Hi, we need a small desktop robot arm kit with a camera. The customer runs robotics lessons in schools. It owns the kits, carries them from school to school, and its own technicians repair what pupils break, with hand tools. Pupils build the arm, program it from a PC over USB and let it sort things: it looks at a pick area, takes an object and drops it in a bin on the left or right. We expect to make 1,000 kits a year.

The arm must carry 100 g even at full stretch. It has to take a 20 mm cube from anywhere on a pick area of at least 40 x 60 mm, hold other objects up to 45 mm wide, and sort one cube within 10 seconds. The camera must see the whole pick area. Each bin should take six cubes. It should run a 45-minute lesson without mains, indoors, and one switch must cut all the drives. The built kit has to weigh under 1.5 kg and go back fully assembled into the schools' cupboard compartments, which are 350 mm wide, 260 deep and 300 high. Pupils will want to build onto the work area with our own block system (3.5 mm holes on a 6.3 mm grid, blocks 6.2 mm thick). Any new piece for that system will be sold in our other kits too.

We have an assembly room, printers, a small mill and a lathe. Our usual suppliers do castings, moulding, extrusion, turning, sheet metal, springs, plastics cutting, circuit boards and packaging.

The designer's answer:

**What the arm has to lift and reach**

The worst load is 100 g held with the arm stretched out level. The worst reach is the near edge of the pick area, where a short arm must fold tightly. The cupboard limits everything else: 260 mm of depth must hold the electronics, the arm and the work area.

**Why a jointed arm with three axes**

A gantry would make straight moves simple. But the bins' centres lie about 200 mm apart, and a hobby servo turns only half a turn. A pulley giving 200 mm in half a turn is 127 mm across, so a gantry would need other motors and homing switches. A jointed arm uses the servo's half turn directly.

The arm has a base, a shoulder and an elbow, with 104 mm between the last two. A wrist servo would keep the gripper upright, but its 65 g at 177 mm adds 0.11 N m to the shoulder. I leave it out, so the gripper meets the cube 24 to 35 degrees off vertical.

**Torque at each joint**

All four joints use the same bought servo, rated at 0.9 N m steady, 1.95 N m stalled and 390 deg/s at 6 V. One spare type then covers every joint.

- Shoulder, stretched level: 100 g at 256 mm, the gripper's 135 g at 184, the camera's 35 g at 157, the forearm's 100 g at 119 and the upper arm's 50 g at 52 make about 0.69 N m. The masses are estimates.
- Elbow: the same loads, measured from its own axis, make about 0.29 N m.
- Base: it turns about a vertical axis and lifts nothing, but its output bearings carry about 0.78 N m of tilt.
- Gripper: on a 20 mm cube the cranks stand at 20 degrees, so each pad presses with 0.9 / (2 x 0.031 x cos 20°), about 15 N. The full 100 g load weighs 1 N.

**A tray that slides**

At cube height the elbow's fold keeps the grip at least 101 mm in front of the shoulder axis. With the tray pushed home, the rearmost cube lies only 73 mm in front. The tray must therefore stand at least 28 mm further out. Fixed there, the kit would be about 268 mm deep and miss the cupboard.

So the tray stands on the desk and is held by a slotted bracket under the base. It is drawn out 32 mm to a stop and clamped by two screws for work, then pushed home for storage.

The tray is built from pegged ABS blocks on our grid. Two field plates make a pick area 47 mm wide, with 66 mm open between the edge strips. A beam on each side separates it from a bin. ABS moulding suits these pieces because their moulds also serve other kits. Each block parts through its pegs, with 1 degree of draft. A cored window gives each peg two springy cheeks, whose 3.52 mm ring grips the 3.5 mm hole.

**Folded sheet for the structure**

Moulded brackets would need a mould for each shape at 1,000 kits a year. Laser-cut and folded 5052 aluminium needs none, and stands repeated building by pupils. The arm's cradles, U-brackets and L-bracket are 2 mm thick with a 2 mm inside bend, and repeat the servo horn's pattern of four holes on a 14 mm circle.

The upper arm is two identical U-brackets bolted web to web, giving a fork at each end. One leg of each fork is screwed to the horn. The other turns on a 3 x 8 x 3 flanged bearing, so the servo output is not the only support.

The base cradle is the exception. A stalled shoulder puts 1.95 N m into its two tabs, and the load adds about 0.2, as the shoulder axis stands 20 mm ahead of the base's. Each tab is 8.2 mm wide and 2 mm thick: 2150 / (2 x 8.2 x 2² / 6) = 197 MPa. That is about the yield of 5052, so this cradle is S355 steel, painted.

**Jaws that stay parallel**

Plain pivoting jaws of the same reach would tilt about 9 degrees each between a 20 mm and a 45 mm object. Here each finger hangs on a 31 mm crank and two guide links of the same length, so the pads stay parallel. They open to 53 mm.

The two cranks carry meshing sectors of module 1.5 on 30 mm centres. The horn's 9 mm hub runs in a 9.1 mm reamed hole in the gripper plate, which sets that distance. The pivots are reamed to 3.07 mm, because near shut the links magnify play at the pads.

**Seeing the field past the fingers**

The camera rides above the gripper and turns with it. With the forearm folded down, the field lies about 10 to 37 degrees off the lens axis, between the open fingers. A 120 degree lens covers 60 degrees off axis in its widest direction, but less across the picture's short side. The case is laser-cut 2 mm acrylic, tabbed and cemented, with a screwed front.

**Power, control and leads**

A two-cell 7.4 V, 2.6 Ah pack rated at 10 A feeds two 6 V, 5 A converters. Each runs two servos, which draw 4 A when both are stalled. All four stalled take 48 W, or 6.5 A from the pack before losses. The toggle switch turns off the transistors that feed every drive. The pack stays plugged in and charges through a socket in the controller's lid.

The controller stands upright behind the arm in a moulded ABS tub, which saves depth. Servo leads run outside the brackets with slack at each joint. The elbow and gripper leads have 300 mm extensions. Ties hold the leads on the controller and the upper arm.

**Building and repairing it**

The tray's rear wall and bracket go onto the base first, then the base cradle, battery case and the rest of the tray. The servos are centred before their horns go on. The turret, upper arm, forearm, gripper, camera and controller follow.

In the three cradles, tapped bars behind the servo ears take both screws of an ear, and the gripper's servo hangs on tapped standoffs. A servo therefore comes out without a spanner on hidden nuts. The battery lid has spring hooks. The cemented cases are replaced rather than mended.

**Check against the brief**

- 100 g at full stretch: met on torque by calculation, 0.69 of 0.9 N m at the shoulder; the base servo's bearings are to be tested. Stretched sideways, the arm would tip the 64 mm wide base on its own, so the tray must be clamped to hold it down. Whether it is heavy enough must still be worked out.
- 20 mm cube anywhere on 40 x 60 mm: met as drawn with the tray out, but not yet with tolerances. The rear edge has only about 4 mm of reach to spare, or 2 degrees at the elbow. The 25-tooth spline and the horn's four holes set that servo in steps of 3.6 degrees, so it can stand 1.8 out. The tray bracket needs longer slots.
- Objects to 45 mm: met, 53 mm.
- One cube in 10 seconds: to be tested. The planned moves take 6.1 s, and the fastest averages 74 deg/s.
- Camera view: to be tested. The field's near edge lies about 37 degrees off the axis, and a 120 degree lens may cover only 36 across a 4:3 picture's short side. If the edge is cut off, the viewing pose or the camera bracket's angle must change.
- Six cubes in each bin: met on area, as twelve fit in one layer. The bins are only 8 mm deep at the ends, so a badly dropped cube can roll out. They need higher end walls.
- 45 minutes on battery: to be tested. The pack allows an average of 3.5 A.
- One switch for all drives: met. The servos have no brakes, so the arm sinks when it is used; how hard it lands on a hand is to be tested.
- Under 1.5 kg: met on an estimate of 1.2 kg.
- Cupboard: met, about 305 x 240 x 263 mm with the tray home and the forearm near level. As the arm sinks without power, it is best folded down until its fingers rest on the tray, which takes less height.
- Carrying between schools: not shown. Packing that holds the arm still has to be designed.
- Block system: met; the tray uses its holes and grid.
- USB programming: met; the controller has a USB-B socket.
- Repair with hand tools: met with screwdrivers, a hex key and small spanners, apart from the cemented cases.
- 1,000 a year: not shown. Folding needs no moulds, but the ABS pieces have eleven shapes, whose mould cost must be worked out.

Two weak spots remain. The base servo's own bearings carry the arm without a turntable, so their wear must be tested, and a turntable bearing added if they fail. The upper arm can also hit the controller when it leans far back, and only the program prevents that. As pupils write it, the shoulder needs a fixed stop, which isn't in the model yet.

design.py (build123d, millimetres) builds the pieces and their assembly, and ends with product, the parts list, where each made piece names the folder of its shop programs. Its other words: bodies: what moves as one, the first standing still; joins: how the copies of a body hold; joints: a tree, each at 0 in the pose drawn; holds_by: the pair that keeps a setting, or hand, or load; stops: copies that meet at the end of a range; loops: pins that close a linkage; couples: gears, screws, belts and cables; cables: drawn only; order: each copy with the way it comes from, and how far; show: about six seconds of the product at work; in_place: wound, tied or threaded where it sits; yearly: how many are made in a year; spec: the ratings, loads, sizes and flows of such a product; drives: what moves each axis; tools: tool points with their payload. Part 1 of 3:

FILE: design.py
"""Desktop sorting arm: four hobby servos in folded aluminium brackets, a geared gripper, a camera and a tray of peg blocks."""
import functools
from math import acos, cos, degrees, pi, radians, sin, tan

from build123d import *


YAW, LEAN, ELBOW_ANGLE, CRANK_ANGLE = -4.5, -0.5, -9.5, 52
CRANK_SHUT, CRANK_OPEN = 1.5, 63
SERVO_TRAVEL, ELBOW_FOLD = 180, 55

# Fasteners
M3, M3_FREE, WASHER_T, END_PLAY = 3, 3.4, 0.5, 0.1
M3_PIVOT = 3.07  # reamed: near shut, the links magnify a pivot's play five times at the pad
HEAD_D, HEAD_H, NUT_AF, NUT_H, LOCK_NUT_H = 5.6, 2.4, 5.5, 2.4, 4
BUTTON_D, BUTTON_H, BUTTON_RIM, BUTTON_FLAT, KEY_AF = 5.7, 1.65, 0.25, 2.6, 2  # ISO 7380 heads leave 0.6 under a servo of 20.5
M2, M2_FREE, M2_HEAD, M2_NUT_AF, M2_NUT_H, M2_SPACER_D = 2, 2.4, (4, 1.6), 4, 1.6, 4
CLINCH_D, CLINCH_H, CLINCH_HOLE, CLINCH_SHANK = 6.3, 1.5, 4.2, 0.9  # self-clinching nuts
NUT_BAR_L, NUT_BAR_W, NUT_BAR_T = 17, 8, 3  # behind the cradles' tabs and under the tray bracket

# Standard-size servo: output along z, bottom at z = 0, long end toward +x
SERVO_L, SERVO_W, SERVO_AXIS, SERVO_R = 40.4, 20, 10, 1.2
SERVO_MID = SERVO_L / 2 - SERVO_AXIS
SERVO_SEAMS, SERVO_TOP, SERVO_HUMP, SERVO_COLLAR, COLLAR_D = (6, 25.5), 36.5, 39, 40, 13
EAR_L, EAR_W, EAR_Z, EAR_T, EAR_PITCH, EAR_ROW, EAR_HOLE = 54.5, 18.5, 28, 2.5, 49.5, 10, 4.2
EAR_SPOTS = [(SERVO_MID + i * EAR_PITCH / 2, j * EAR_ROW / 2) for i in (-1, 1) for j in (-1, 1)]
GROMMET_L, GROMMET_W, GROMMET_H, LEAD_Z = 2.5, 4.6, 3, 4.5
SPLINE_D, SPLINE_ROOT, SPLINE_TEETH, SPLINE_TOP, SPLINE_PLAY = 5.85, 5.4, 25, 44, 0.04  # 25T servo spline

# Disc horn for the 25T spline, and the hole pattern that every bracket repeats
HORN_D, HORN_T, HUB_D, HORN_H, HORN_FACE, HORN_EDGE, SPLINE_L = 20, 2.5, 9, 5.5, 46, 0.3, 3
SOCKET_D, SOCKET_MOUTH, SOCKET_DEPTH = 5.35, 6.2, HORN_H - (HORN_FACE - SPLINE_TOP)
BOLT_R, CENTRE_HOLE, PATTERN_HOLE = 7, 8, 3.2
CROSS = [(BOLT_R, 0), (0, BOLT_R), (-BOLT_R, 0), (0, -BOLT_R)]

# Brackets
SHEET, BEND_R, CORNER_R, STRAP_W, LEAD_IN = 2, 2, 2, 25, 0.3
FORK_W, FORK_L, WEB_SCREW_X, LEG_HOLES, LEG_HOLE_D = 56, 52, 18, (18.5, 35.5), 3
UPPER_ARM = 2 * FORK_L
BEARING_D, BEARING_W, FLANGE_D, FLANGE_T, SHIM_D, SHIM_T = 8, 3, 9.2, 0.6, 6, 0.5  # MF83ZZ
SEAT_D = BEARING_D  # reamed H7: the bearing is pushed in by hand, and floats by the tolerance of the bends
SERVO_X = HORN_FACE - FORK_W / 2 + SHEET  # the servo's bottom, from the fork's middle
CRADLE_X = FORK_W / 2 + FLANGE_T - BEARING_W - SHIM_T  # the cradle's back, from the fork's middle
SERVO_SEAT = CRADLE_X - SERVO_X
CRADLE_L, CRADLE_D, CRADLE_H, CRADLE_BACK_L, CRADLE_AXIS, CRADLE_WAIST = 58, 37, 25.5, 42, 14.5, 10
TAB_W, TAB_H, RELIEF_W, SINGLE_HOLE_Y, SIDE_HOLES_Y = 8.2, 23.5, 2, 12.6, (15, 23)
TAB_Y = SERVO_SEAT + EAR_Z
PAIR = 2 * SERVO_MID  # between the two patterns of a cradle
L_REACH, L_RISE = 24, CRADLE_AXIS + SHEET  # the L-bracket under the elbow cradle
L_FACE = PAIR + L_REACH  # the L-bracket's front, from the elbow

# Gripper: origin between the gear axes, on the cranks' top face
GRIP_Y, GRIP_Z, GRIP_T, SPACER_D, SPACER_L, STANDOFF_L = 73.5, 8.5, 2.5, 6, 3, 10
MODULE, TEETH, SECTOR_TEETH, FIRST_TOOTH, PRESSURE_ANGLE, BACKLASH = 1.5, 20, 8, 63, 20, 0.15
GEAR_X = MODULE * TEETH / 2
TIP_R = GEAR_X + MODULE
CRANK_L, CRANK_DISC_R, CRANK_ROOT_W, CRANK_END_R, ACCESS_HOLE = 31, 13, 12, 5, 7
LINK_X, LINK_Y, LINK_W, LINK_EYE_R = 5.3, 20, 3.6, 3.9
FINGER_TIP, FINGER_END_R, PAD_X, PAD_FROM, PAD_TO, PAD_TEETH, PAD_DEPTH = (-1.6, -28.5), 4.7, -6.1, -26, -33.2, 5, 0.4
FINGER_BACK_X, FINGER_NECK_X, KNEE_Y, NECK_FROM, NECK_TO, KNEE_R, NOSE_R, NECK_R = 3.2, -2.3, -5, -7, -21, 12, 6, 4
PLATE_Z = -GRIP_T - SPACER_L  # top of the gripper plate
PLATE_NOSE, NOSE_FROM, NOSE_W, NOSE_HOLE_Y, FRAME_FROM, FRAME_END, FRAME_W = 24.5, 17, 18.6, 13, 18, 54, 18
WINDOW_X, WINDOW_L, WINDOW_W, WINDOW_R = 38, 16, 9, 1
IDLER_BOSS_X, IDLER_BOSS_W, HORN_RING_R = 21, 10, 14
HORN_HOLE = HUB_D + 0.1
PLATE_ROOT, PLATE_ROOT_W, ROOT_SCREW_X, ROOT_SCREW_Y, ROOT_HOLE_Y = 23, 22, 5.3, 17.5, 12
FOOT_DROP, FOOT_REACH, WRIST_SCREWS = 12, 15, [(-BOLT_R, -BOLT_R), (BOLT_R, -BOLT_R)]  # the angle that carries the gripper
FOOT_BACK = L_FACE + SHEET
TONGUE_Z = GRIP_Z + PLATE_Z - GRIP_T  # top of the foot's tongue, above the forearm's axis
FOOT_SCREW_Y = FOOT_BACK - GRIP_Y + ROOT_SCREW_Y

# Camera: origin in the middle of its back, z toward the front
ACRYLIC, TAB_PLAY, LEDGE, WALL_PLAY = 2, 0.2, 1.6, 0.2
CAM_W, CAM_H, CAM_D, CAM_R, CAM_Z, CAM_PITCH, CAM_ROW, CAM_HOLE, CAM_HOLES = 49, 54, 14, 3, 41, 6.6, 20, 4, 5
CAM_INSIDE, CAM_SCREWS = CAM_D - 2 * ACRYLIC, [(-CAM_PITCH, -CAM_ROW), (CAM_PITCH, -CAM_ROW)]
CAM_TAB, CAM_TAB_X, CAM_TAB_Y, CAM_WINDOW = 7, 15, 15, (20, 6.6)
CAM_SIDE_X, CAM_EDGE_Y = CAM_W / 2 - LEDGE - ACRYLIC / 2, CAM_H / 2 - LEDGE - ACRYLIC / 2
LENS_Y, LENS_D, LENS_HOLE, LENS_BASE, LENS_H, FLEX_W = 6.3, 7.6, 9.6, 8.5, 6.4, 6.5
VENT_Y, VENT_PITCH, VENT_L, VENT_W, VENTS = -6, 4, 7.4, 2, 3
BOARD_T, VISION_W, VISION_H, VISION_R, VISION_SPACER, VISION_HOLE = 1.6, 40, 36, 3, 5, 3.2
VISION_SCREWS = [(-16, -13.5), (16, -13.5)]
VISION_EYES, VISION_EYE_D = [(-8.3, 12.5), (8.3, 12.5)], 2.2  # two brass M2 screws beside the lens
FLEX_FOLD_Y, FLEX_T, FLEX_LIFT, FLEX_NOTCH_Y, FLEX_NOTCH_W = 13.5, 0.2, 1.2, 12.9, 8.5
FLEX_END_Y, FLEX_TAIL, SCALLOP_R = 9.7, (12.5, 2.4), 3.4
CAM_SOCKET, CAM_PLUG_L, CAM_PLUG_WINDOW = (-13, 0), 9, (8, 14)  # JST PH
MICRO_AT, MICRO_W, MICRO_L, MICRO_H = (15, 5.5), 2.5, 7.5, 4.9  # USB micro-B, upright on the board's back
MICRO_LEGS, MICRO_SLOT_W = [(-1.075, -2.8, 1.2), (-1.075, 2.8, 1.2), (1.075, 0, 1.6)], 0.5  # place and length of its shell's slots
MICRO_WINDOW = (9, 11.6)  # passes the largest micro-B moulding, 8.5 x 10.6
BOOT_AT, BOOT_HOLE = (8, -10), 2  # a pin through the back holds the button that starts the USB loader

PITCH, BLOCK_T, BLOCK_R, DRAFT = 6.3, 6.2, 0.6, 1
HOLE_D, RING_D, BIG_HOLE_D, BIG_RING_D, RIM, RECESS = 3.5, 5.3, 5.6, 7.8, 1.1, 1.9
PEG_D, PEG_L, PEG_EDGE = 3.25, 3, 0.3  # root and tip run 0.25 clear, so that a peg can lean by 0.06 where two mouldings differ in pitch
CORE_W, CORE_L, CORE_AT = 1.3, 1.8, 0.2  # a cored window leaves each peg two springy cheeks
PEG_RING_D, PEG_RING_L, PEG_RAMP, PEG_RING_AT = HOLE_D + 0.02, 0.4, 0.4, 1.2  # the cheeks grip by this ring with about 10 N; cores and pegs are lapped to the fit
GROOVE_W, GROOVE_DEPTH = 1.6, 0.1
STRIP_W, STRIP_T, STRIP_RECESS, STRIP_R, NOTCH_D = 12, PITCH / 2, 0.5, 1.2, 3.8
WALL_COLS, WALL_ROWS, TRAY_ROWS, FLOOR_COLS, FIELD_COLS, LONG_STRIP, SHORT_STRIP = 23, 5, 11, 17, 3, 21, 11
BEAM_COL, WALL_AXLES, END_AXLES, FLOOR_AXLES = 8, (-11, -6, 0, 6, 11), (-5, 0, 5), [(-8, 0), (0, 0), (8, 0), (0, -5), (0, 5)]


def span(holes):
    """A block's size over so many holes."""
    return (holes + 0.5) * PITCH


WALL_X, WALL_Y, WALL_Z = (WALL_COLS + 1) / 2 * PITCH, span(TRAY_ROWS) / 2 + BLOCK_T / 2, STRIP_T + span(WALL_ROWS) / 2
FLOOR_X, FLOOR_Z = (FIELD_COLS + 1 + (FLOOR_COLS + 1) / 2) * PITCH, WALL_Z + PITCH

# Base channel
BASE_X, BASE_W, DECK, BASE_FRONT, BASE_REAR, J1_Y = -PITCH / 2, 64, 16, 47.5, 154, 116.5
SKIRT_HOLES_Y, SKIRT_HOLE_D, SKIRT_HOLE_Z = (60, 80, 100, 138, 147), 5, 5.5
PASS_Y, PASS_Z, PASS_D, PASS_SLOT = 126, 5, 6, 2.4
BUSH_D, BUSH_LIP, BUSH_BORE = 9, 1.2, 3.8
DECK_SCREWS = [(x, J1_Y + y) for x in (0, PAIR) for y in (-BOLT_R, BOLT_R)]
ANGLE_W, ANGLE_L, ANGLE_H, ANGLE_LEG_W, ANGLE_BACK, ANGLE_SCREW_X, ANGLE_SCREW_Y, SPARE_HOLE_Y = 55, 14, 21, 33, 156.6, 23, 148, 139
ANGLE_SCREWS = [(-ANGLE_SCREW_X, ANGLE_SCREW_Y), (ANGLE_SCREW_X, ANGLE_SCREW_Y)]

# Tray bracket: the tray is pushed home for storing, and is drawn out to its stop and clamped for work, which brings the whole blue field within reach
TRAY_BACK, TRAY_OUT, TRAY_SCREW_Y = WALL_Y + BLOCK_T / 2, 32, 53.5
LIP_W, LIP_H, LIP_L, LIP_SCREW_X, SLIDE_W, SLIDE_L = 44, 13.5, 12, 2.5 * PITCH, 32, 53
SLIDE_Z = DECK - 2 * SHEET
TRAY_SCREWS = [(-EAR_ROW / 2, TRAY_SCREW_Y), (EAR_ROW / 2, TRAY_SCREW_Y)]

# Battery case: origin in the middle of its underside
BATTERY_X, BATTERY_Y, CASE_L, CASE_W, CASE_H, CASE_GRID = -8.5, 80.3, 86, 42, 22.5, (10, 5)
LUG_L, LUG_W, LUG_R, LUG_Y, LUG_TAB, LUG_PROUD, SIDE_TAB, SIDE_TAB_X = 3.5, 14, 2.5, 12.5, 9, 1.8, 10, 24
CASE_SIDE_Y, CASE_END_X = (CASE_W - ACRYLIC) / 2, (CASE_L - ACRYLIC) / 2
HOOK_L, HOOK_W, HOOK_SLIT, BARB, BARB_PLAY = 14, 2.4, 1, 0.7, 0.3  # the lid's spring hooks
LEAD_NOTCH_X, LEAD_NOTCH_W, LEAD_NOTCH_H = -35, 6, 13
CASE_SCREWS = [(-2.5 * PITCH, 0), (4.5 * PITCH, 0)]  # their nuts lie on each side of the tray bracket
PACK_L, PACK_W, PACK_H, PACK_X = 68, 37, 18.6, 6  # two 18650 cells
PAD_L, PAD_W, PAD_T, PADS_X = 8, 20, 3, (-23.5, 35.5)
GUARD_L, GUARD_T = 64, 0.5  # insulates the cells from the screw heads
PACK_Z = ACRYLIC + PAD_T + GUARD_T + PACK_H / 2

# Controller: origin in the middle of its perforated face, z toward the lid, -x toward the USB end
BOX_L, BOX_H, BOX_D, BOX_R, BOX_EDGE_R, BOX_WALL, LID_PLAY = 118, 80, 21.5, 7, 5, 2.4, 0.15
BOX_GRID, RIM_HOLE_Z, MID_SLOT, RIM_SLOT, RIM_SLOT_X, PORT_R, PORT_PLAY = (17, 11), 12, (15, 1.4), (11, 1.2), 7 * PITCH, 0.5, 0.7
BLANK_HOLES = [(i * s, j) for s in (-1, 1) for i, j in ((7, 5), (6, 4), (7, 4), (8, 4), (7, 3), (8, 3), (7, -5))] + [(-2, -5), (6, -5)]
STAND_COLS, STAND_ROW, STAND_BOSS_H, RIB_T = (0, 3), -4, 5.8, 1.6  # where the stand angle is screwed on
STAND_SCREWS = [(i * PITCH, STAND_ROW * PITCH) for i in STAND_COLS]
BLANK_HOLES += [(i, j) for i in STAND_COLS for j in (STAND_ROW, STAND_ROW - 1)]
STAND_Y = ANGLE_BACK + RIM_HOLE_Z  # the foot of a blue plate and a beam, pegged into the holes of the lower wall
BOX_Z = BLOCK_T + span(1) + BOX_H / 2 - (BOX_D - RIM_HOLE_Z - BLOCK_T / 2) * tan(radians(DRAFT))
BOX_SCREWS = [(-41, 25), (41, 25), (43, -31.5), (-2 * PITCH, -31.5)]
BOSS_D, INSERT_D, INSERT_L, INSERT_HOLE_L, POST_D, POST_BORE, POST_FLOOR = 7.2, 4, 4, 4.8, 9.4, 6.4, 2.4  # M3 heat-set inserts
GATE_POCKET_W, GATE_POCKET_DEPTH, GATE_POCKET_H = 7, 0.8, 3  # inside the tub's rim, for the stub of the lid's gate
BOARD_STUD, STUD_D = (-41.6, -33), 2.4
MAIN_Z, MAIN_FROM, MAIN_TO, MAIN_H, MAIN_R, MAIN_SHIFT = 6.4, -55.5, 52.5, 73, 4, 3.2  # the board
MAIN_TOP = MAIN_Z + BOARD_T
SCREW_SEAT = MAIN_TOP + POST_FLOOR
LID_VENT, LID_VENTS = (14, 2), [(x, y) for x in range(0, 41, 5) for y in (-17, 4)]
SERVO_WINDOW_AT, SERVO_WINDOW, POWER_WINDOW, SWITCH_HOLE = (16.5, 27), (38, 16), (15, 14), 6.4
PIN, PIN_PITCH, PIN_OUT, PIN_TAIL, PIN_HOLE, PLUG_L = 0.64, 2.54, 6, 3, 1, 14  # 2.54 mm pin headers
CONTACT_GRIP = 0.02
HEADER_FACE, HEADER_BACK, LINK_PORTS_Y, IO_PORT_Y, IO_PINS = -53, 1.5, (23, 11.5), -9, 7
USB_FACE, USB_Y, USB_L, USB_W, USB_H = -58, -27.5, 16.5, 12, 10.8  # USB type B
USB_LEGS = [(15, 1.25, 0.92), (15, -1.25, 0.92), (13, 1.25, 0.92), (13, -1.25, 0.92), (10.3, 6.02, 2.33), (10.3, -6.02, 2.33)]
SERVO_PORTS = [(x, 29) for x in range(4, 30, 5)]
USED_PORTS = (4, 0, 3, 1)  # base, shoulder, elbow, gripper
POWER_PORT, POWER_PITCH, POWER_PIN, POWER_HOLE, POWER_BASE = (-26, -28), 3.96, 1.14, 1.7, 3.2  # JST VH
POWER_W, POWER_FRONT, POWER_BACK, CATCH_W, CATCH_BACK, CATCH_H = 7.9, -4.8, 2, 5.4, 3.7, 9.4  # its body and catch, from the pins
SWITCH_AT = (-27, -13)
CHARGE_AT, CHARGE_BODY, CHARGE_NOSE_D, CHARGE_H = (-37, 1), (10, 11, 10.8), 8, 14.2  # upright socket for a 5.5 x 2.1 barrel plug
CHARGE_LEGS, CHARGE_LEG_HOLE = [(0, 0), (-3.9, 0), (0, 4.2)], 2.2  # centre pin, sleeve and switch
KEY_W, KEY_H, KEY_PLAY = 2, 1.4, 0.3  # the link plug's rib, which enters the tub only one way round

# Wires, over their insulation
SERVO_WIRE, LINK_WIRE, POWER_WIRE = 1.2, 1.2, 1.8
SLACK, SLACK_OUT = 28, (11, 7, 7, 11)  # spare length hangs behind the controller
COUPLING_W, COUPLING_T, COUPLING_L, COUPLING_BACK = 7.9, 3.4, 30, 18  # where the elbow's and the gripper's leads meet their extensions
TIE_W, TIE_T, TIE_BITE, TIE_HEAD, BOX_TIE_X, BOX_TIE_GAP = 2.5, 1, 0.1, (5, 3.6, 4.7), 2.5 * PITCH, 3.9  # cable ties
WRAP_D, WRAP_BORE, WRAP_L = 9, 5.2, 20

UP = (Align.CENTER, Align.CENTER, Align.MIN)
FLIP = Rot(180, 0, 0)
FAR = 400


# Folded sheet

def folded(start, end):
    """The section of a trough whose outer faces stand at start and end and whose underside lies on 0."""
    with BuildSketch() as section:
        with Locations(((start + end) / 2, FAR / 2)):
            RectangleRounded(end - start, FAR, BEND_R + SHEET)
            RectangleRounded(end - start - 2 * SHEET, FAR - 2 * SHEET, BEND_R, mode=Mode.SUBTRACT)
    return section.sketch


def horn_pattern(centre=CENTRE_HOLE):
    """The servo horn's four holes round a middle one."""
    with BuildSketch() as pattern:
        Circle(centre / 2)
        with Locations(*CROSS):
            Circle(PATTERN_HOLE / 2)
    return pattern.sketch


def strap(reach, centre=CENTRE_HOLE):
    """A bracket's leg along +y, with a round end and the horn pattern at reach."""
    with BuildSketch() as leg:
        Rectangle(STRAP_W, reach, align=(Align.CENTER, Align.MIN))
        with Locations((0, reach)):
            Circle(STRAP_W / 2)
            add(horn_pattern(centre), mode=Mode.SUBTRACT)
    return leg.sketch


def make_u_bracket():
    with BuildPart() as bracket:
        with BuildSketch(Plane.YZ):
            add(strap(FORK_L, SEAT_D))
            with Locations(*[(0, FORK_L - below) for below in LEG_HOLES]):
                Circle(LEG_HOLE_D / 2, mode=Mode.SUBTRACT)
        extrude(amount=FORK_W / 2, both=True)
        with BuildSketch(Plane.XZ):
            add(folded(-FORK_W / 2, FORK_W / 2))
        extrude(amount=STRAP_W, both=True, mode=Mode.INTERSECT)
        with BuildSketch():
            add(horn_pattern())
            with GridLocations(2 * WEB_SCREW_X, 0, 2, 1):
                Circle(PATTERN_HOLE / 2)
        extrude(amount=SHEET, mode=Mode.SUBTRACT)
        seats = bracket.edges().filter_by(GeomType.CIRCLE).filter_by(lambda e: abs(e.radius - SEAT_D / 2) < 0.001).group_by(Axis.X)
        chamfer(seats[0] + seats[-1], LEAD_IN)
    return bracket.part


def make_l_bracket():
    with BuildPart() as bracket:
        with BuildSketch():
            add(strap(L_REACH))
        extrude(amount=BEND_R + SHEET)
        with BuildSketch(Plane.XZ):
            add(strap(L_RISE))
            with Locations(*[(x, L_RISE + z) for x, z in WRIST_SCREWS]):
                Circle(CLINCH_HOLE / 2, mode=Mode.SUBTRACT)
        extrude(amount=-SHEET)
        with BuildSketch(Plane.YZ):
            add(folded(0, FAR))
        extrude(amount=STRAP_W, both=True, mode=Mode.INTERSECT)
    return bracket.part


def make_cradle():
    tab_x = (CRADLE_L - TAB_W) / 2
    bend = BEND_R + SHEET
    with BuildPart() as cradle:
        with BuildSketch() as plate:
            with Locations((0, CRADLE_WAIST)):
                Rectangle(CRADLE_L, TAB_Y - bend - CRADLE_WAIST, align=(Align.CENTER, Align.MIN))
            with Locations((0, bend)):
                Rectangle(CRADLE_BACK_L, CRADLE_WAIST - bend, align=(Align.CENTER, Align.MIN))
            with Locations((0, CRADLE_D)):
                Rectangle(CRADLE_L - 2 * (TAB_W + RELIEF_W), CRADLE_D - CRADLE_WAIST, align=(Align.CENTER, Align.MAX))
            fillet(plate.vertices().group_by(Axis.Y)[1] + plate.vertices().group_by(Axis.Y)[-1], CORNER_R)
            with Locations((0, TAB_Y)):
                with GridLocations(CRADLE_L - 2 * TAB_W - RELIEF_W, 0, 2, 1):
                    SlotCenterToCenter(2 * bend, RELIEF_W, rotation=90, mode=Mode.SUBTRACT)
            with Locations((-SERVO_MID, CRADLE_X), (SERVO_MID, CRADLE_X)):
                add(horn_pattern(), mode=Mode.SUBTRACT)
            with Locations((0, SINGLE_HOLE_Y)):
                Circle(CENTRE_HOLE / 2, mode=Mode.SUBTRACT)
                with PolarLocations(BOLT_R, 2, 0):
                    Circle(PATTERN_HOLE / 2, mode=Mode.SUBTRACT)
            with Locations(*[(s * EAR_PITCH / 2, y) for s in (-1, 1) for y in SIDE_HOLES_Y]):
                Circle(PATTERN_HOLE / 2, mode=Mode.SUBTRACT)
        extrude(amount=SHEET)
        with BuildSketch(Plane.XZ) as back:
            Rectangle(CRADLE_BACK_L, CRADLE_H, align=(Align.CENTER, Align.MIN))
            fillet(back.vertices().group_by(Axis.Y)[-1], CORNER_R)
            with Locations((-SERVO_MID, CRADLE_AXIS), (SERVO_MID, CRADLE_AXIS)):
                add(horn_pattern(CLINCH_HOLE), mode=Mode.SUBTRACT)
        extrude(amount=-bend)
        with BuildSketch(Plane.XZ.offset(-TAB_Y)) as tabs:
            with Locations((-tab_x, 0), (tab_x, 0)):
                Rectangle(TAB_W, TAB_H, align=(Align.CENTER, Align.MIN))
            fillet(tabs.vertices().group_by(Axis.Y)[-1], CORNER_R)
            with Locations((0, CRADLE_AXIS)):
                with GridLocations(EAR_PITCH, EAR_ROW, 2, 2):
                    Circle(M3_FREE / 2, mode=Mode.SUBTRACT)
        extrude(amount=bend)
        with BuildSketch(Plane.YZ):
            add(folded(0, TAB_Y))
        extrude(amount=CRADLE_L, both=True, mode=Mode.INTERSECT)
        with BuildSketch() as tongue:
            with Locations((0, CRADLE_D)):
                Rectangle(CRADLE_L - 2 * (TAB_W + RELIEF_W), CRADLE_D - TAB_Y + bend, align=(Align.CENTER, Align.MAX))
            fillet(tongue.vertices().group_by(Axis.Y)[-1], CORNER_R)
            with Locations((-SERVO_MID, CRADLE_X), (SERVO_MID, CRADLE_X)):
                add(horn_pattern(), mode=Mode.SUBTRACT)
        extrude(amount=SHEET)
    return cradle.part


def make_nut_bar():
    # Takes both screws of a servo's ear or of the tray's clamp, so that they need no spanner
    with BuildPart() as bar:
        Box(NUT_BAR_W, NUT_BAR_L, NUT_BAR_T, align=UP)
        with GridLocations(0, EAR_ROW, 1, 2):
            Hole(M3 / 2)
    return bar.part


def make_base_channel():
    """Deck down, as it is folded: x is turned over when it stands."""
    with BuildPart() as channel:
        with BuildSketch(Plane.YZ) as skirt:
            with Locations((BASE_FRONT, 0)):
                Rectangle(BASE_REAR - BASE_FRONT, DECK, align=Align.MIN)
            fillet(skirt.vertices().group_by(Axis.Y)[-1], CORNER_R)
            with Locations(*[(y, DECK - SKIRT_HOLE_Z) for y in SKIRT_HOLES_Y]):
                Circle(SKIRT_HOLE_D / 2, mode=Mode.SUBTRACT)
            with Locations((PASS_Y, DECK - PASS_Z)):
                Circle(PASS_D / 2, mode=Mode.SUBTRACT)
                Rectangle(PASS_SLOT, PASS_Z, align=(Align.CENTER, Align.MIN), mode=Mode.SUBTRACT)
        extrude(amount=BASE_W / 2, both=True)
        with BuildSketch(Plane.XZ):
            add(folded(-BASE_W / 2, BASE_W / 2))
        extrude(amount=-FAR, mode=Mode.INTERSECT)
        case_screws = [(BATTERY_X - BASE_X + x, BATTERY_Y + y) for x, y in CASE_SCREWS]
        spare_holes = [(x, SPARE_HOLE_Y) for x, _ in ANGLE_SCREWS]
        with BuildSketch():
            with Locations(*[(-x, y) for x, y in DECK_SCREWS + TRAY_SCREWS + case_screws + spare_holes]):
                Circle(M3_FREE / 2)
            with Locations(*ANGLE_SCREWS):
                Circle(CLINCH_HOLE / 2)
        extrude(amount=SHEET, mode=Mode.SUBTRACT)
    return channel.part


def make_tray_bracket():
    bend = BEND_R + SHEET
    with BuildPart() as bracket:
        with BuildSketch(Plane.XZ) as lip:
            Rectangle(LIP_W, LIP_H, align=(Align.CENTER, Align.MIN))
            fillet(lip.vertices().group_by(Axis.Y)[-1], CORNER_R)
            with Locations((-LIP_SCREW_X, WALL_Z - SLIDE_Z), (LIP_SCREW_X, WALL_Z - SLIDE_Z)):
                Circle(M3_FREE / 2, mode=Mode.SUBTRACT)
        extrude(amount=-bend)
        with BuildSketch(Plane.YZ):
            add(folded(0, FAR))
        extrude(amount=LIP_W, both=True, mode=Mode.INTERSECT)
        with BuildSketch() as tongue:
            with Locations((0, bend)):
                Rectangle(LIP_W, LIP_L - bend, align=(Align.CENTER, Align.MIN))
                Rectangle(SLIDE_W, SLIDE_L - bend, align=(Align.CENTER, Align.MIN))
            fillet(tongue.vertices().filter_by_position(Axis.Y, LIP_L - 1, SLIDE_L + 1), CORNER_R)
            with Locations(*[(x, y - TRAY_BACK + TRAY_OUT / 2) for x, y in TRAY_SCREWS]):
                SlotOverall(TRAY_OUT + M3, M3_FREE, rotation=90, mode=Mode.SUBTRACT)
        extrude(amount=SHEET)
    return bracket.part


def make_stand_angle():
    # Lies on the deck and holds the controller upright by its face
    bend, leg_x = BEND_R + SHEET, (ANGLE_W - ANGLE_LEG_W) / 2
    with BuildPart() as angle:
        with BuildSketch(Plane.XZ) as leg:
            with Locations((leg_x, 0)):
                Rectangle(ANGLE_LEG_W, ANGLE_H, align=(Align.CENTER, Align.MIN))
            fillet(leg.vertices().group_by(Axis.Y)[-1], CORNER_R)
            with Locations(*[(x, BOX_Z + y - DECK) for x, y in STAND_SCREWS]):
                Circle(M3_FREE / 2, mode=Mode.SUBTRACT)
        extrude(amount=-bend)
        with BuildSketch(Plane.YZ):
            add(folded(0, FAR))
        extrude(amount=ANGLE_W, both=True, mode=Mode.INTERSECT)
        with BuildSketch() as shelf:
            with Locations((0, bend)):
                Rectangle(ANGLE_W, ANGLE_L - bend, align=(Align.CENTER, Align.MIN))
            fillet(shelf.vertices().group_by(Axis.Y)[-1] + shelf.vertices().group_by(Axis.Y)[0].sort_by(Axis.X)[:1], CORNER_R)
            with Locations(*[(x, ANGLE_BACK - y) for x, y in ANGLE_SCREWS]):
                Circle(M3_FREE / 2, mode=Mode.SUBTRACT)
        extrude(amount=SHEET)
    return angle.part


def make_camera_bracket():
    rise = CAM_Z - CAM_ROW
    with BuildPart() as bracket:
        with BuildSketch() as outline:
            with Locations((0, -FOOT_DROP)):
                Rectangle(STRAP_W, FOOT_DROP + rise - BOLT_R / 2, align=(Align.CENTER, Align.MIN))
            fillet(outline.vertices().group_by(Axis.Y)[0], CORNER_R)
            with Locations((0, rise - BOLT_R / 2)):
                Circle(STRAP_W / 2)
            add(horn_pattern(), mode=Mode.SUBTRACT)
            with Locations((-CAM_PITCH, rise), (CAM_PITCH, rise), *WRIST_SCREWS):
                Circle(M3_FREE / 2, mode=Mode.SUBTRACT)
        extrude(amount=SHEET)
    return bracket.part


# Gripper

def polar(radius, angle):
    return (radius * cos(radians(angle)), radius * sin(radians(angle)))


def flank(radius):
    """Half a tooth's angle at this radius."""
    base = GEAR_X * cos(radians(PRESSURE_ANGLE))
    involute = lambda r: tan(acos(min(base / r, 1))) - acos(min(base / r, 1))
    return degrees((pi * MODULE - BACKLASH) / (4 * GEAR_X) + involute(GEAR_X) - involute(radius))


def tooth():
    """One involute tooth about +x, from the middle of one gap to the next."""
    base, gap = GEAR_X * cos(radians(PRESSURE_ANGLE)), 180 / TEETH
    with BuildSketch() as sketch:
        with BuildLine():
            side = ThreePointArc(*[polar(r, flank(r)) for r in (base, (base + TIP_R) / 2, TIP_R)])
            TangentArc(polar(CRANK_DISC_R, gap), side @ 0, tangent=polar(1, gap - 90))
            mirror(about=Plane.XZ)
            ThreePointArc(side @ 1, (TIP_R, 0), polar(TIP_R, -flank(TIP_R)))
            Polyline(polar(CRANK_DISC_R, gap), (0, 0), polar(CRANK_DISC_R, -gap))
        make_face()
    return sketch.sketch


def tooth_angles(side):
    return [side * (FIRST_TOOTH + (k + (side < 0) / 2) * 360 / TEETH) for k in range(SECTOR_TEETH)]


def crank(side, holes):
    one_tooth = tooth()
    with BuildPart() as part:
        with BuildSketch():
            with Locations(*[Rot(0, 0, angle) for angle in tooth_angles(side)]):
                add(one_tooth)
            Circle(CRANK_DISC_R)
            Polygon((0, -CRANK_ROOT_W / 2), (CRANK_L, -CRANK_END_R), (CRANK_L, CRANK_END_R), (0, CRANK_ROOT_W / 2), align=None)
            with Locations((CRANK_L, 0)):
                Circle(CRANK_END_R)
                Circle(M3_PIVOT / 2, mode=Mode.SUBTRACT)
            Circle(holes / 2, mode=Mode.SUBTRACT)
            with Locations(*CROSS[::2]):
                Circle(PATTERN_HOLE / 2, mode=Mode.SUBTRACT)
        extrude(amount=GRIP_T)
    return part.part


def make_drive_crank():
    return crank(1, ACCESS_HOLE)


def make_idler_crank():
    return crank(-1, M3_PIVOT)


def make_guide_link():
    with BuildPart() as link:
        with BuildSketch() as outline:
            Rectangle(CRANK_L, LINK_W, align=(Align.MIN, Align.CENTER))
            with Locations((0, 0), (CRANK_L, 0)):
                Circle(LINK_EYE_R)
            fillet([v for v in outline.vertices() if abs(abs(v.Y) - LINK_W / 2) < 0.01], CORNER_R)
            with Locations((0, 0), (CRANK_L, 0)):
                Circle(M3_PIVOT / 2, mode=Mode.SUBTRACT)
        extrude(amount=GRIP_T)
    return link.part


def make_finger_plate():
    """Origin at the guide link's pivot; the pad faces -x."""
    heel, step = Vector(GEAR_X - LINK_X, LINK_Y), (PAD_TO - PAD_FROM) / (2 * PAD_TEETH)
    across = Vector(heel.Y, -heel.X).normalized() * FINGER_END_R
    pad = [(PAD_X + PAD_DEPTH * (k % 2), PAD_FROM + k * step) for k in range(2 * PAD_TEETH + 1)]
    with BuildPart() as finger:
        with BuildSketch() as outline:
            with BuildLine():
                Polyline(heel - across, (-FINGER_END_R, 0), (FINGER_NECK_X, NECK_FROM), (FINGER_NECK_X, NECK_TO), *pad,
                         (FINGER_BACK_X, PAD_TO), (FINGER_BACK_X, KNEE_Y), heel + across)
                ThreePointArc(heel + across, heel + heel.normalized() * FINGER_END_R, heel - across)
            make_face()
            for corner, radius in (((FINGER_BACK_X, PAD_TO), NOSE_R), ((FINGER_BACK_X, KNEE_Y), KNEE_R), ((-FINGER_END_R, 0), NECK_R), ((FINGER_NECK_X, NECK_FROM), NECK_R)):
                fillet(outline.vertices().sort_by_distance(corner)[0], radius)
            with Locations((0, 0), heel):
                Circle(M3_PIVOT / 2, mode=Mode.SUBTRACT)
            with Locations(FINGER_TIP):
                Circle(PATTERN_HOLE / 2, mode=Mode.SUBTRACT)
        extrude(amount=GRIP_T)
    return finger.part


def make_gripper_plate():
    nose, root, frame = NOSE_W / 2, PLATE_ROOT_W / 2, FRAME_W / 2
    with BuildPart() as plate:
        with BuildSketch() as outline:
            Polygon((-nose, -PLATE_NOSE), (nose, -PLATE_NOSE), (nose, -NOSE_FROM), (IDLER_BOSS_X, -IDLER_BOSS_W / 2), (IDLER_BOSS_X, IDLER_BOSS_W / 2),
                    (root, ROOT_SCREW_Y), (root, PLATE_ROOT), (-root, PLATE_ROOT), (-root, ROOT_SCREW_Y),
                    (-FRAME_FROM, frame), (-FRAME_END, frame), (-FRAME_END, -frame), (-FRAME_FROM, -frame), (-nose, -NOSE_FROM), align=None)
            fillet(outline.vertices(), CORNER_R)
            with Locations((-WINDOW_X, 0)):
                RectangleRounded(WINDOW_L, WINDOW_W, WINDOW_R, mode=Mode.SUBTRACT)
            with Locations((-GEAR_X, 0)):
                Circle(HORN_RING_R)
                Circle(HORN_HOLE / 2, mode=Mode.SUBTRACT)
            with Locations((0, -NOSE_HOLE_Y)):
                Circle(ACCESS_HOLE / 2, mode=Mode.SUBTRACT)
            with Locations((GEAR_X, 0), (-LINK_X, -LINK_Y), (LINK_X, -LINK_Y)):
                Circle(M3_PIVOT / 2, mode=Mode.SUBTRACT)
            with Locations(*[(-GEAR_X - x, y) for x, y in EAR_SPOTS], (-ROOT_SCREW_X, ROOT_SCREW_Y), (ROOT_SCREW_X, ROOT_SCREW_Y), (0, ROOT_HOLE_Y)):
                Circle(M3_FREE / 2, mode=Mode.SUBTRACT)
        extrude(amount=GRIP_T)
    return plate.part


def make_gripper_foot():
    """An angle, tongue down as it is folded: its back on y = 0, the tongue toward -y."""
    bend = BEND_R + SHEET
    with BuildPart() as foot:
        with BuildSketch(Plane.XZ) as back:
            Rectangle(STRAP_W, TONGUE_Z + FOOT_DROP, align=(Align.CENTER, Align.MIN))
            fillet(back.vertices().group_by(Axis.Y)[-1], CORNER_R)
            with Locations(*[(x, TONGUE_Z - z) for x, z in WRIST_SCREWS]):
                Circle(M3_FREE / 2, mode=Mode.SUBTRACT)
        extrude(amount=bend)
        with BuildSketch(Plane.YZ):
            add(folded(-FAR, 0))
        extrude(amount=STRAP_W, both=True, mode=Mode.INTERSECT)
        with BuildSketch() as tongue:
            with Locations((0, -bend)):
                Rectangle(STRAP_W, FOOT_REACH - bend, align=(Align.CENTER, Align.MAX))
            fillet(tongue.vertices().group_by(Axis.Y)[0], CORNER_R)
            with Locations((-ROOT_SCREW_X, FOOT_SCREW_Y), (ROOT_SCREW_X, FOOT_SCREW_Y)):
                Circle(M3_FREE / 2, mode=Mode.SUBTRACT)
        extrude(amount=SHEET)
    return foot.part


# Clear cases: the walls are cemented to one plate, and their tabs locate both plates

def tabbed(length, height, tab, places, proud=0):
    """A wall that stands between two plates, with a tab through each at these places."""
    with BuildSketch() as wall:
        Rectangle(length, height)
        with Locations(*[(x, 0) for x in places]):
            Rectangle(tab, height + 2 * (ACRYLIC + proud))
    return wall.sketch


def camera_plate():
    with BuildSketch() as plate:
        RectangleRounded(CAM_W, CAM_H, CAM_R)
        with GridLocations(2 * CAM_TAB_X, 2 * CAM_EDGE_Y, 2, 2):
            Rectangle(CAM_TAB + TAB_PLAY, ACRYLIC + TAB_PLAY, mode=Mode.SUBTRACT)
        with GridLocations(2 * CAM_SIDE_X, 2 * CAM_TAB_Y, 2, 2):
            Rectangle(ACRYLIC + TAB_PLAY, CAM_TAB + TAB_PLAY, mode=Mode.SUBTRACT)
        row_holes = [(i * CAM_PITCH, y) for i in numbers(CAM_HOLES) for y in (-CAM_ROW, CAM_ROW)]
        with Locations(*[hole for hole in row_holes if hole not in CAM_SCREWS]):
            Circle(CAM_HOLE / 2, mode=Mode.SUBTRACT)
        with Locations(*CAM_SCREWS, *VISION_SCREWS):
            Circle(M3_FREE / 2, mode=Mode.SUBTRACT)
    return plate.sketch


def make_camera_front():
    with BuildPart() as front:
        with BuildSketch():
            add(camera_plate())
            with Locations((0, LENS_Y)):
                Circle(LENS_HOLE / 2, mode=Mode.SUBTRACT)
            with Locations((0, VENT_Y)):
                with GridLocations(VENT_PITCH, 0, VENTS, 1):
                    SlotOverall(VENT_L, VENT_W, rotation=90, mode=Mode.SUBTRACT)
        extrude(amount=ACRYLIC)
    return front.part


def make_camera_back():
    with BuildPart() as back:
        with BuildSketch():
            add(camera_plate())
            with Locations(CAM_SOCKET):
                RectangleRounded(*CAM_PLUG_WINDOW, WINDOW_R, mode=Mode.SUBTRACT)
            with Locations(MICRO_AT):
                RectangleRounded(*MICRO_WINDOW, WINDOW_R, mode=Mode.SUBTRACT)
            with Locations(BOOT_AT):
                Circle(BOOT_HOLE / 2, mode=Mode.SUBTRACT)
            with Locations(*VISION_EYES):
                Circle(M2_FREE / 2, mode=Mode.SUBTRACT)
        extrude(amount=ACRYLIC)
    return back.part


def make_camera_side():
    with BuildPart() as side:
        with BuildSketch():
            add(tabbed(CAM_H - 2 * LEDGE, CAM_INSIDE, CAM_TAB, (-CAM_TAB_Y, CAM_TAB_Y)))
            RectangleRounded(*CAM_WINDOW, CORNER_R, mode=Mode.SUBTRACT)
        extrude(amount=ACRYLIC)
    return side.part


def make_camera_edge():
    with BuildPart() as edge:
        with BuildSketch():
            add(tabbed(2 * CAM_SIDE_X - ACRYLIC - WALL_PLAY, CAM_INSIDE, CAM_TAB, (-CAM_TAB_X, CAM_TAB_X)))
        extrude(amount=ACRYLIC)
    return edge.part


def make_battery_plate():
    with BuildPart() as plate:
        with BuildSketch() as outline:
            Rectangle(CASE_L, CASE_W)
            with GridLocations(0, 2 * LUG_Y, 1, 2):
                RectangleRounded(CASE_L + 2 * LUG_L, LUG_W, LUG_R)
            fillet(outline.vertices().group_by(Axis.Y)[0] + outline.vertices().group_by(Axis.Y)[-1], WINDOW_R)
            with GridLocations(2 * CASE_END_X, 2 * LUG_Y, 2, 2):
                Rectangle(ACRYLIC + TAB_PLAY, LUG_TAB + TAB_PLAY, mode=Mode.SUBTRACT)
            with GridLocations(2 * SIDE_TAB_X, 2 * CASE_SIDE_Y, 2, 2):
                Rectangle(SIDE_TAB + TAB_PLAY, ACRYLIC + TAB_PLAY, mode=Mode.SUBTRACT)
            with GridLocations(PITCH, PITCH, *CASE_GRID):
                Circle(HOLE_D / 2, mode=Mode.SUBTRACT)
        extrude(amount=ACRYLIC)
    return plate.part


def make_battery_end():
    """Both edges of the front upper tab, which stands free of the arm, are spring hooks; pinched together, they let the lid go."""
    edge, shoulder = LUG_TAB / 2, CASE_H / 2
    catch, top, root = shoulder + ACRYLIC + BARB_PLAY, shoulder + ACRYLIC + LUG_PROUD, shoulder - HOOK_L
    with BuildSketch() as barbs:
        Polygon((edge, catch), (edge + BARB, catch), (edge, top), align=None)
        mirror(about=Plane.YZ)
    with BuildPart() as end:
        with BuildSketch():
            add(tabbed(CASE_W, CASE_H, LUG_TAB, (-LUG_Y, LUG_Y), LUG_PROUD))
            with Locations((-LUG_Y, 0)):
                with Locations(*[(s * x, top) for s in (-1, 1) for x in (edge + HOOK_SLIT / 2, edge - HOOK_W - HOOK_SLIT / 2)]):
                    SlotOverall(2 * (top - root), HOOK_SLIT, rotation=90, mode=Mode.SUBTRACT)
                add(barbs.sketch)
        extrude(amount=ACRYLIC)
    return end.part


def make_battery_side():
    with BuildPart() as side:
        with BuildSketch():
            add(tabbed(CASE_L - 2 * ACRYLIC - WALL_PLAY, CASE_H, SIDE_TAB, (-SIDE_TAB_X, SIDE_TAB_X)))
            with Locations((LEAD_NOTCH_X, CASE_H / 2)):
                SlotOverall(2 * LEAD_NOTCH_H, LEAD_NOTCH_W, rotation=90, mode=Mode.SUBTRACT)
        extrude(amount=ACRYLIC)
    return side.part


# Peg blocks: the parting lies on z = 0, through the pegs

def numbers(count):
    return range(-(count // 2), count // 2 + 1)


def peg_places(cols, rows):
    """Pegs stand at the odd holes on the +x and +y edges and at the even ones opposite, so that two blocks share an adapter."""
    ends = [Plane((s * span(cols) / 2, j * PITCH, 0), x_dir=(0, 0, 1), z_dir=(s, 0, 0)) for s in (-1, 1) for j in numbers(rows) if j % 2 == (s > 0) or rows == 1]
    sides = [Plane((i * PITCH, s * span(rows) / 2, 0), x_dir=(0, 0, 1), z_dir=(0, s, 0)) for s in (-1, 1) for i in numbers(cols) if i % 2 == (s > 0)]
    return [plane.location for plane in ends + sides]


def peg():
    shank, ring, low, high = PEG_D / 2, PEG_RING_D / 2, PEG_RING_AT, PEG_RING_AT + PEG_RING_L
    with BuildPart() as part:
        with BuildSketch(Plane.XZ):
            Polygon((0, -RIM / 2), (shank, -RIM / 2), (shank, low - PEG_RAMP), (ring, low), (ring, high), (shank, high + PEG_RAMP),
                    (shank, PEG_L - PEG_EDGE), (shank - PEG_EDGE, PEG_L), (0, PEG_L), align=None)
        revolve(axis=Axis.Z)
        with BuildSketch(Plane.YZ):
            with Locations((0, CORE_AT + CORE_L / 2)):
                Rectangle(CORE_W, CORE_L)
        extrude(amount=PEG_D, taper=-DRAFT, both=True, mode=Mode.SUBTRACT)
    return part.part


def block(cols, rows, big=()):
    """A plate of ringed holes with a rim and a web; big: the holes that take an axle."""
    small = [(i * PITCH, j * PITCH) for i in numbers(cols) for j in numbers(rows) if (i, j) not in big]
    rings = [(small, RING_D, HOLE_D)] + [([(i * PITCH, j * PITCH) for i, j in big], BIG_RING_D, BIG_HOLE_D)] * bool(big)
    with BuildPart() as part:
        with BuildSketch():
            RectangleRounded(span(cols), span(rows), BLOCK_R)
        extrude(amount=BLOCK_T / 2, taper=DRAFT, both=True)
        with BuildSketch(Plane.XY.offset(BLOCK_T / 2), Plane.XY.offset(RECESS - BLOCK_T / 2)):
            RectangleRounded(span(cols) - 2 * RIM, span(rows) - 2 * RIM, BLOCK_R)
            for spots, ring, _ in rings:
                with Locations(*spots):
                    Circle(ring / 2, mode=Mode.SUBTRACT)
        extrude(amount=-RECESS, mode=Mode.SUBTRACT)
        for spots, _, hole in rings:
            with Locations(*spots):
                Cylinder(hole / 2, BLOCK_T, mode=Mode.SUBTRACT)
        one_peg = peg()
        with Locations(*peg_places(cols, rows)):
            add(one_peg)
    return part.part


def grooved_block(cols, rows, big):
    """A block with a groove across its long edges between the pegs."""
    plain = block(cols, rows, big)
    with BuildPart() as part:
        add(plain)
        with BuildSketch():
            with Locations(*[(i * PITCH, s * span(rows) / 2) for s in (-1, 1) for i in numbers(cols) if i % 2 != (s > 0)]):
                Rectangle(GROOVE_W, 2 * GROOVE_DEPTH)
        extrude(amount=BLOCK_T / 2, taper=-DRAFT, both=True, mode=Mode.SUBTRACT)
    return part.part


def make_wall_block():
    return block(WALL_COLS, WALL_ROWS, [(i, 0) for i in WALL_AXLES])


def make_end_block():
    return grooved_block(TRAY_ROWS, WALL_ROWS, [(i, 0) for i in END_AXLES])


def make_floor_block():
    return block(FLOOR_COLS, TRAY_ROWS, FLOOR_AXLES)


def make_field_plate():
    return block(TRAY_ROWS, FIELD_COLS)


def make_beam():
    return grooved_block(TRAY_ROWS, 1, [(0, 0)])


def adapter(holes):
    with BuildPart() as part:
        with BuildSketch():
            RectangleRounded(span(holes), BLOCK_T, BLOCK_R)
        extrude(amount=STRIP_T / 2, taper=DRAFT, both=True)
        with GridLocations(PITCH, 0, holes, 1):
            Hole(HOLE_D / 2)
    return part.part


def make_long_adapter():
    return adapter(TRAY_ROWS)


def make_short_adapter():
    return adapter(WALL_ROWS)


def strip(holes):
    with BuildPart() as part:
        with BuildSketch():
            RectangleRounded(span(holes), STRIP_W, STRIP_R)
        extrude(amount=STRIP_T / 2, taper=DRAFT, both=True)
        with BuildSketch(Plane.XY.offset(STRIP_T / 2), Plane.XY.offset(STRIP_RECESS - STRIP_T / 2)):
            RectangleRounded(span(holes) - 2 * RIM, STRIP_W - 2 * RIM, BLOCK_R)
            with GridLocations(PITCH, 0, holes, 1):
                Circle(RING_D / 2, mode=Mode.SUBTRACT)
        extrude(amount=-STRIP_RECESS, mode=Mode.SUBTRACT)
        with GridLocations(PITCH, 0, holes, 1):
            Hole(HOLE_D / 2)
        with GridLocations((holes + 1) * PITCH, 0, 2, 1):  # notches clear the next peg
            Hole(NOTCH_D / 2)
    return part.part


def make_long_strip():
    return strip(LONG_STRIP)


def make_short_strip():
    return strip(SHORT_STRIP)


# Controller

def tub_body(wall=0):
    """The tub's outside, or with a wall the room in it."""
    with BuildPart() as body:
        with BuildSketch(Plane.XY.offset(BOX_D)):
            RectangleRounded(BOX_L - 2 * wall, BOX_H - 2 * wall, BOX_R - wall)
        extrude(amount=wall - BOX_D, taper=DRAFT)
        fillet(body.edges().group_by(Axis.Z)[0], BOX_EDGE_R - wall)
    return body.part

def tub_ports(side):
    """What pierces one wall of the tub: "top", "bottom" or "end"."""
    with BuildPart() as ports:
        if side == "end":
            with BuildSketch(Plane.YZ.offset(-BOX_L / 2 - 1)):
                with Locations((sum(LINK_PORTS_Y) / 2, MAIN_TOP + PIN_PITCH / 2)):
                    RectangleRounded(LINK_PORTS_Y[0] - LINK_PORTS_Y[1] + 5 * PIN_PITCH, PIN_PITCH + 2 * PORT_PLAY, PORT_R)
                with Locations(*[(y, MAIN_TOP + PIN_PITCH) for y in LINK_PORTS_Y]):
                    RectangleRounded(KEY_W + 2 * KEY_PLAY, 2 * (KEY_H + KEY_PLAY), KEY_PLAY)
                with Locations((IO_PORT_Y, MAIN_TOP + PIN_PITCH + PORT_PLAY)):
                    RectangleRounded((IO_PINS + 0.5) * PIN_PITCH, 2 * PIN_PITCH + 4 * PORT_PLAY, PORT_R)
                with Locations((USB_Y, MAIN_TOP + USB_H / 2)):
                    RectangleRounded(USB_W + 1, USB_H + 1, PORT_R)
            extrude(amount=BOX_WALL + 2.5)
        else:
            sign = 1 if side == "top" else -1
            with BuildSketch(Plane.XZ.offset(-sign * (BOX_H / 2 + 1))):
                with Locations(*[(i * PITCH, RIM_HOLE_Z) for i in numbers(BOX_GRID[0]) if abs(i) > 1 or sign < 0]):
                    Circle(HOLE_D / 2)
                if sign > 0:  # vents
                    with Locations((0, RIM_HOLE_Z)):
                        SlotOverall(*MID_SLOT)
                    with Locations(*[(i * RIM_SLOT_X, BOX_D - BOX_WALL - 1) for i in (-1, 0, 1)]):
                        SlotOverall(*RIM_SLOT)
            extrude(amount=sign * (BOX_WALL + 2.5))
    return ports.part


def tub_bosses():
    # The board's four screw bosses, the stud under its USB socket, and two ribbed bosses for the stand angle
    with BuildPart() as bosses:
        with BuildSketch(Plane.XY.offset(MAIN_Z)):
            with Locations(*BOX_SCREWS):
                Circle(BOSS_D / 2)
            with Locations(BOARD_STUD):
                Circle(STUD_D / 2)
        extrude(amount=BOX_WALL - MAIN_Z - 0.5, taper=-DRAFT)
        with BuildSketch(Plane.XY.offset(STAND_BOSS_H)):
            with Locations(*STAND_SCREWS):
                Circle(BOSS_D / 2)
                Rectangle(RIB_T, BOX_H / 2 + STAND_ROW * PITCH - BOX_WALL + 0.5, align=(Align.CENTER, Align.MAX))
        extrude(amount=BOX_WALL - STAND_BOSS_H - 0.5, taper=-DRAFT)
    return bosses.part


def tub_stand_holes():
    with BuildPart() as holes:
        with Locations(*STAND_SCREWS):
            Cylinder(INSERT_D / 2, INSERT_HOLE_L, align=UP)
    return holes.part


def tub_face_holes():
    with BuildPart() as holes:
        with Locations(*[(i * PITCH, j * PITCH) for i in numbers(BOX_GRID[0]) for j in numbers(BOX_GRID[1]) if (i, j) not in BLANK_HOLES]):
            Cylinder(HOLE_D / 2, BOX_WALL, align=UP)
    return holes.part


def make_controller_tub():
    outside, room, bosses, holes = tub_body(), tub_body(BOX_WALL), tub_bosses(), [tub_face_holes(), tub_stand_holes()]
    ports = [tub_ports(side) for side in ("top", "bottom", "end")]
    with BuildPart() as tub:
        add(outside)
        add(room, mode=Mode.SUBTRACT)
        with BuildSketch(Plane.XY.offset(BOX_D)):
            with Locations((BOX_L / 2 - BOX_WALL, 0)):
                RectangleRounded(2 * GATE_POCKET_DEPTH, GATE_POCKET_W, PORT_R)
        extrude(amount=-GATE_POCKET_H, taper=DRAFT, mode=Mode.SUBTRACT)
        add(bosses)
        with Locations(*[(x, y, MAIN_Z) for x, y in BOX_SCREWS]):
            Cylinder(INSERT_D / 2, INSERT_HOLE_L, align=(Align.CENTER, Align.CENTER, Align.MAX), mode=Mode.SUBTRACT)
        add(holes + ports, mode=Mode.SUBTRACT)
    return tub.part


def make_controller_lid():
    inset = BOX_WALL + LID_PLAY
    with BuildPart() as lid:
        with BuildSketch(Plane.XY.offset(BOX_D)):
            RectangleRounded(BOX_L - 2 * inset, BOX_H - 2 * inset, BOX_R - inset)
        extrude(amount=-BOX_WALL, taper=DRAFT)
        with BuildSketch(Plane.XY.offset(BOX_D - BOX_WALL)):
            with Locations(*BOX_SCREWS):
                Circle(POST_D / 2)
        extrude(amount=MAIN_TOP - BOX_D + BOX_WALL, taper=DRAFT)
        with BuildSketch(Plane.XY.offset(BOX_D)):
            with Locations(*BOX_SCREWS):
                Circle(POST_BORE / 2)
        extrude(amount=SCREW_SEAT - BOX_D, taper=DRAFT, mode=Mode.SUBTRACT)
        with Locations(*BOX_SCREWS):
            Hole(PATTERN_HOLE / 2)
        with BuildSketch(Plane.XY.offset(BOX_D)):
            with Locations(SERVO_WINDOW_AT):
                RectangleRounded(*SERVO_WINDOW, CORNER_R)
            with Locations(POWER_PORT):
                RectangleRounded(*POWER_WINDOW, CORNER_R)
            with Locations(SWITCH_AT):
                Circle(SWITCH_HOLE / 2)
            with Locations(CHARGE_AT):
                Circle(CHARGE_NOSE_D / 2 + PORT_PLAY)
            with Locations(*LID_VENTS):
                SlotOverall(*LID_VENT, rotation=90)
        extrude(amount=-BOX_WALL, mode=Mode.SUBTRACT)
    return lid.part


def pin_row(count):
    return [(k - (count - 1) / 2) * PIN_PITCH for k in range(count)]


def header_legs(count, rows):
    """Where an angled header's legs go through the board, from the face of its bar."""
    return [(PIN_PITCH + HEADER_BACK + r * PIN_PITCH, y) for r in range(rows) for y in pin_row(count)]


def make_controller_board():
    legs = [(x, y + k, PIN_HOLE) for x, y in SERVO_PORTS for k in pin_row(3)]
    legs += [(HEADER_FACE + x, at + y, PIN_HOLE) for at in LINK_PORTS_Y for x, y in header_legs(4, 1)]
    legs += [(HEADER_FACE + x, IO_PORT_Y + y, PIN_HOLE) for x, y in header_legs(IO_PINS, 2)]
    legs += [(USB_FACE + x, USB_Y + y, d) for x, y, d in USB_LEGS]
    legs += [(POWER_PORT[0] + s * POWER_PITCH / 2, POWER_PORT[1], POWER_HOLE) for s in (-1, 1)]
    legs += [(SWITCH_AT[0] + k, SWITCH_AT[1], PIN_HOLE) for k in pin_row(3)]
    legs += [(CHARGE_AT[0] + x, CHARGE_AT[1] + y, CHARGE_LEG_HOLE) for x, y in CHARGE_LEGS]
    with BuildPart() as board:
        with BuildSketch():
            with Locations(((MAIN_FROM + MAIN_TO) / 2, 0)):
                RectangleRounded(MAIN_TO - MAIN_FROM, MAIN_H, MAIN_R)
            with Locations(*BOX_SCREWS):
                Circle(PATTERN_HOLE / 2, mode=Mode.SUBTRACT)
            for d in {d for _, _, d in legs}:
                with Locations(*[(x, y) for x, y, size in legs if size == d]):
                    Circle(d / 2, mode=Mode.SUBTRACT)
        extrude(amount=BOARD_T)
    return board.part


def make_vision_board():
    with BuildPart() as board:
        with BuildSketch():
            RectangleRounded(VISION_W, VISION_H, VISION_R)
            with Locations(*VISION_SCREWS):
                Circle(VISION_HOLE / 2, mode=Mode.SUBTRACT)
            with Locations(*VISION_EYES):
                Circle(VISION_EYE_D / 2, mode=Mode.SUBTRACT)
            with Locations((0, FLEX_NOTCH_Y)):
                RectangleRounded(FLEX_NOTCH_W, VISION_H, WINDOW_R, align=(Align.CENTER, Align.MIN), mode=Mode.SUBTRACT)
            with Locations(*CAM_SCREWS):
                Circle(SCALLOP_R, mode=Mode.SUBTRACT)
            for x, y, length in MICRO_LEGS:
                with Locations((MICRO_AT[0] + x, MICRO_AT[1] + y)):
                    SlotOverall(length, MICRO_SLOT_W, rotation=90, mode=Mode.SUBTRACT)
        extrude(amount=BOARD_T)
    return board.part


# Bought: servo and horn

def spline_points(play=0):
    return [polar(((SPLINE_ROOT if k % 2 else SPLINE_D) - play) / 2, k * 180 / SPLINE_TEETH) for k in range(2 * SPLINE_TEETH)]


def make_horn():
    with BuildPart() as horn:
        with BuildSketch(Plane.XZ) as profile:
            Polygon((0, 0), (0, -HORN_H), (HUB_D / 2, -HORN_H), (HUB_D / 2, -HORN_T), (HORN_D / 2, -HORN_T), (HORN_D / 2, 0), align=None)
            chamfer(profile.vertices().group_by(Axis.X)[-1] + profile.vertices().group_by(Axis.Y)[0].sort_by(Axis.X)[-1:], HORN_EDGE)
        revolve(axis=Axis.Z)
        Hole(PATTERN_HOLE / 2)
        with Locations(*CROSS):
            Hole(M3 / 2)
        with BuildSketch(Plane.XY.offset(-HORN_H)):
            Circle(SOCKET_D / 2)
        extrude(amount=SOCKET_DEPTH, mode=Mode.SUBTRACT)
        with BuildSketch(Plane.XY.offset(-HORN_H)):
            Polygon(*spline_points(), align=None)
        extrude(amount=SPLINE_L, mode=Mode.SUBTRACT)
        with Locations((0, 0, -HORN_H)):
            Cone(SOCKET_MOUTH / 2, SOCKET_D / 2, (SOCKET_MOUTH - SOCKET_D) / 2, align=UP, mode=Mode.SUBTRACT)
    return horn.part


def servo_slice(low, high):
    with BuildPart() as part:
        with BuildSketch(Plane.XY.offset(low)):
            with Locations((SERVO_MID, 0)):
                RectangleRounded(SERVO_L, SERVO_W, SERVO_R)
        extrude(amount=high - low)
        chamfer(part.edges().group_by(Axis.Z)[0] + part.edges().group_by(Axis.Z)[-1], 0.3)
    return part.part


def make_servo_bottom():
    cover, head = servo_slice(0, SERVO_SEAMS[0]), pan_head(3.4, 1.4)
    with BuildPart() as bottom:
        add(cover)
        with Locations((SERVO_MID, 0, 0)):  # the four case screws sit in its corners
            with GridLocations(SERVO_L - 4, SERVO_W - 4, 2, 2):
                Cylinder(2.2, 2.4, align=UP, mode=Mode.SUBTRACT)
                with Locations(Pos(0, 0, 2.4) * FLIP):
                    add(head)
        with Locations((-SERVO_AXIS, 0, LEAD_Z)):
            Box(2 * GROMMET_L, GROMMET_W, GROMMET_H)
    return bottom.part


def make_servo_middle():
    return servo_slice(*SERVO_SEAMS)


def make_servo_top():
    cover = servo_slice(SERVO_SEAMS[1], SERVO_TOP)
    with BuildPart() as top:
        add(cover)
        with BuildSketch(Plane.XY.offset(EAR_Z)):
            with Locations((SERVO_MID, 0)):
                RectangleRounded(EAR_L, EAR_W, 1.5)
            with Locations(*EAR_SPOTS):
                Circle(EAR_HOLE / 2, mode=Mode.SUBTRACT)
        extrude(amount=EAR_T)
        with BuildSketch(Plane.XZ):  # a rib on each ear
            with Locations((SERVO_MID, EAR_Z + EAR_T)):
                Trapezoid(EAR_L - 1, 2, 18, align=(Align.CENTER, Align.MIN))
        extrude(amount=0.7, both=True)
        with BuildSketch(Plane.XY.offset(SERVO_TOP)):  # room for the gears
            with Locations((SERVO_MID - 2, 0)):
                SlotOverall(SERVO_L - 6, SERVO_W - 2)
        extrude(amount=SERVO_HUMP - SERVO_TOP, taper=10)
        with Locations((0, 0, SERVO_HUMP)):
            Cylinder(COLLAR_D / 2, SERVO_COLLAR - SERVO_HUMP, align=UP)
        with Locations((0, 0, SERVO_TOP)):
            Cylinder(SPLINE_D / 2 + 0.1, SERVO_COLLAR - SERVO_TOP, align=UP, mode=Mode.SUBTRACT)
    return top.part


def make_servo_output():
    with BuildPart() as output:
        with Locations((0, 0, SERVO_TOP)):
            Cylinder(SPLINE_D / 2 + 0.05, SERVO_COLLAR - SERVO_TOP, align=UP)
            Cylinder(SPLINE_ROOT / 2 - 0.1, SPLINE_TOP - SERVO_TOP, align=UP)
        with BuildSketch(Plane.XY.offset(SERVO_COLLAR)):
            Polygon(*spline_points(SPLINE_PLAY), align=None)
        extrude(amount=HORN_FACE - HORN_H + SPLINE_L - 0.1 - SERVO_COLLAR)
        with Locations((0, 0, SPLINE_TOP - 6)):
            Cylinder(M3 / 2, 6, align=UP, mode=Mode.SUBTRACT)
    return output.part


# Bought: fasteners and bearings

def pan_head(d, h):
    with BuildPart() as head:
        Cylinder(d / 2, h, align=UP)
        fillet(head.edges().group_by(Axis.Z)[-1], 0.55 * h)
        with BuildSketch(Plane.XY.offset(h)):
            Rectangle(0.55 * d, 0.13 * d)
            Rectangle(0.13 * d, 0.55 * d)
        extrude(amount=-0.55 * h, mode=Mode.SUBTRACT)
    return head.part
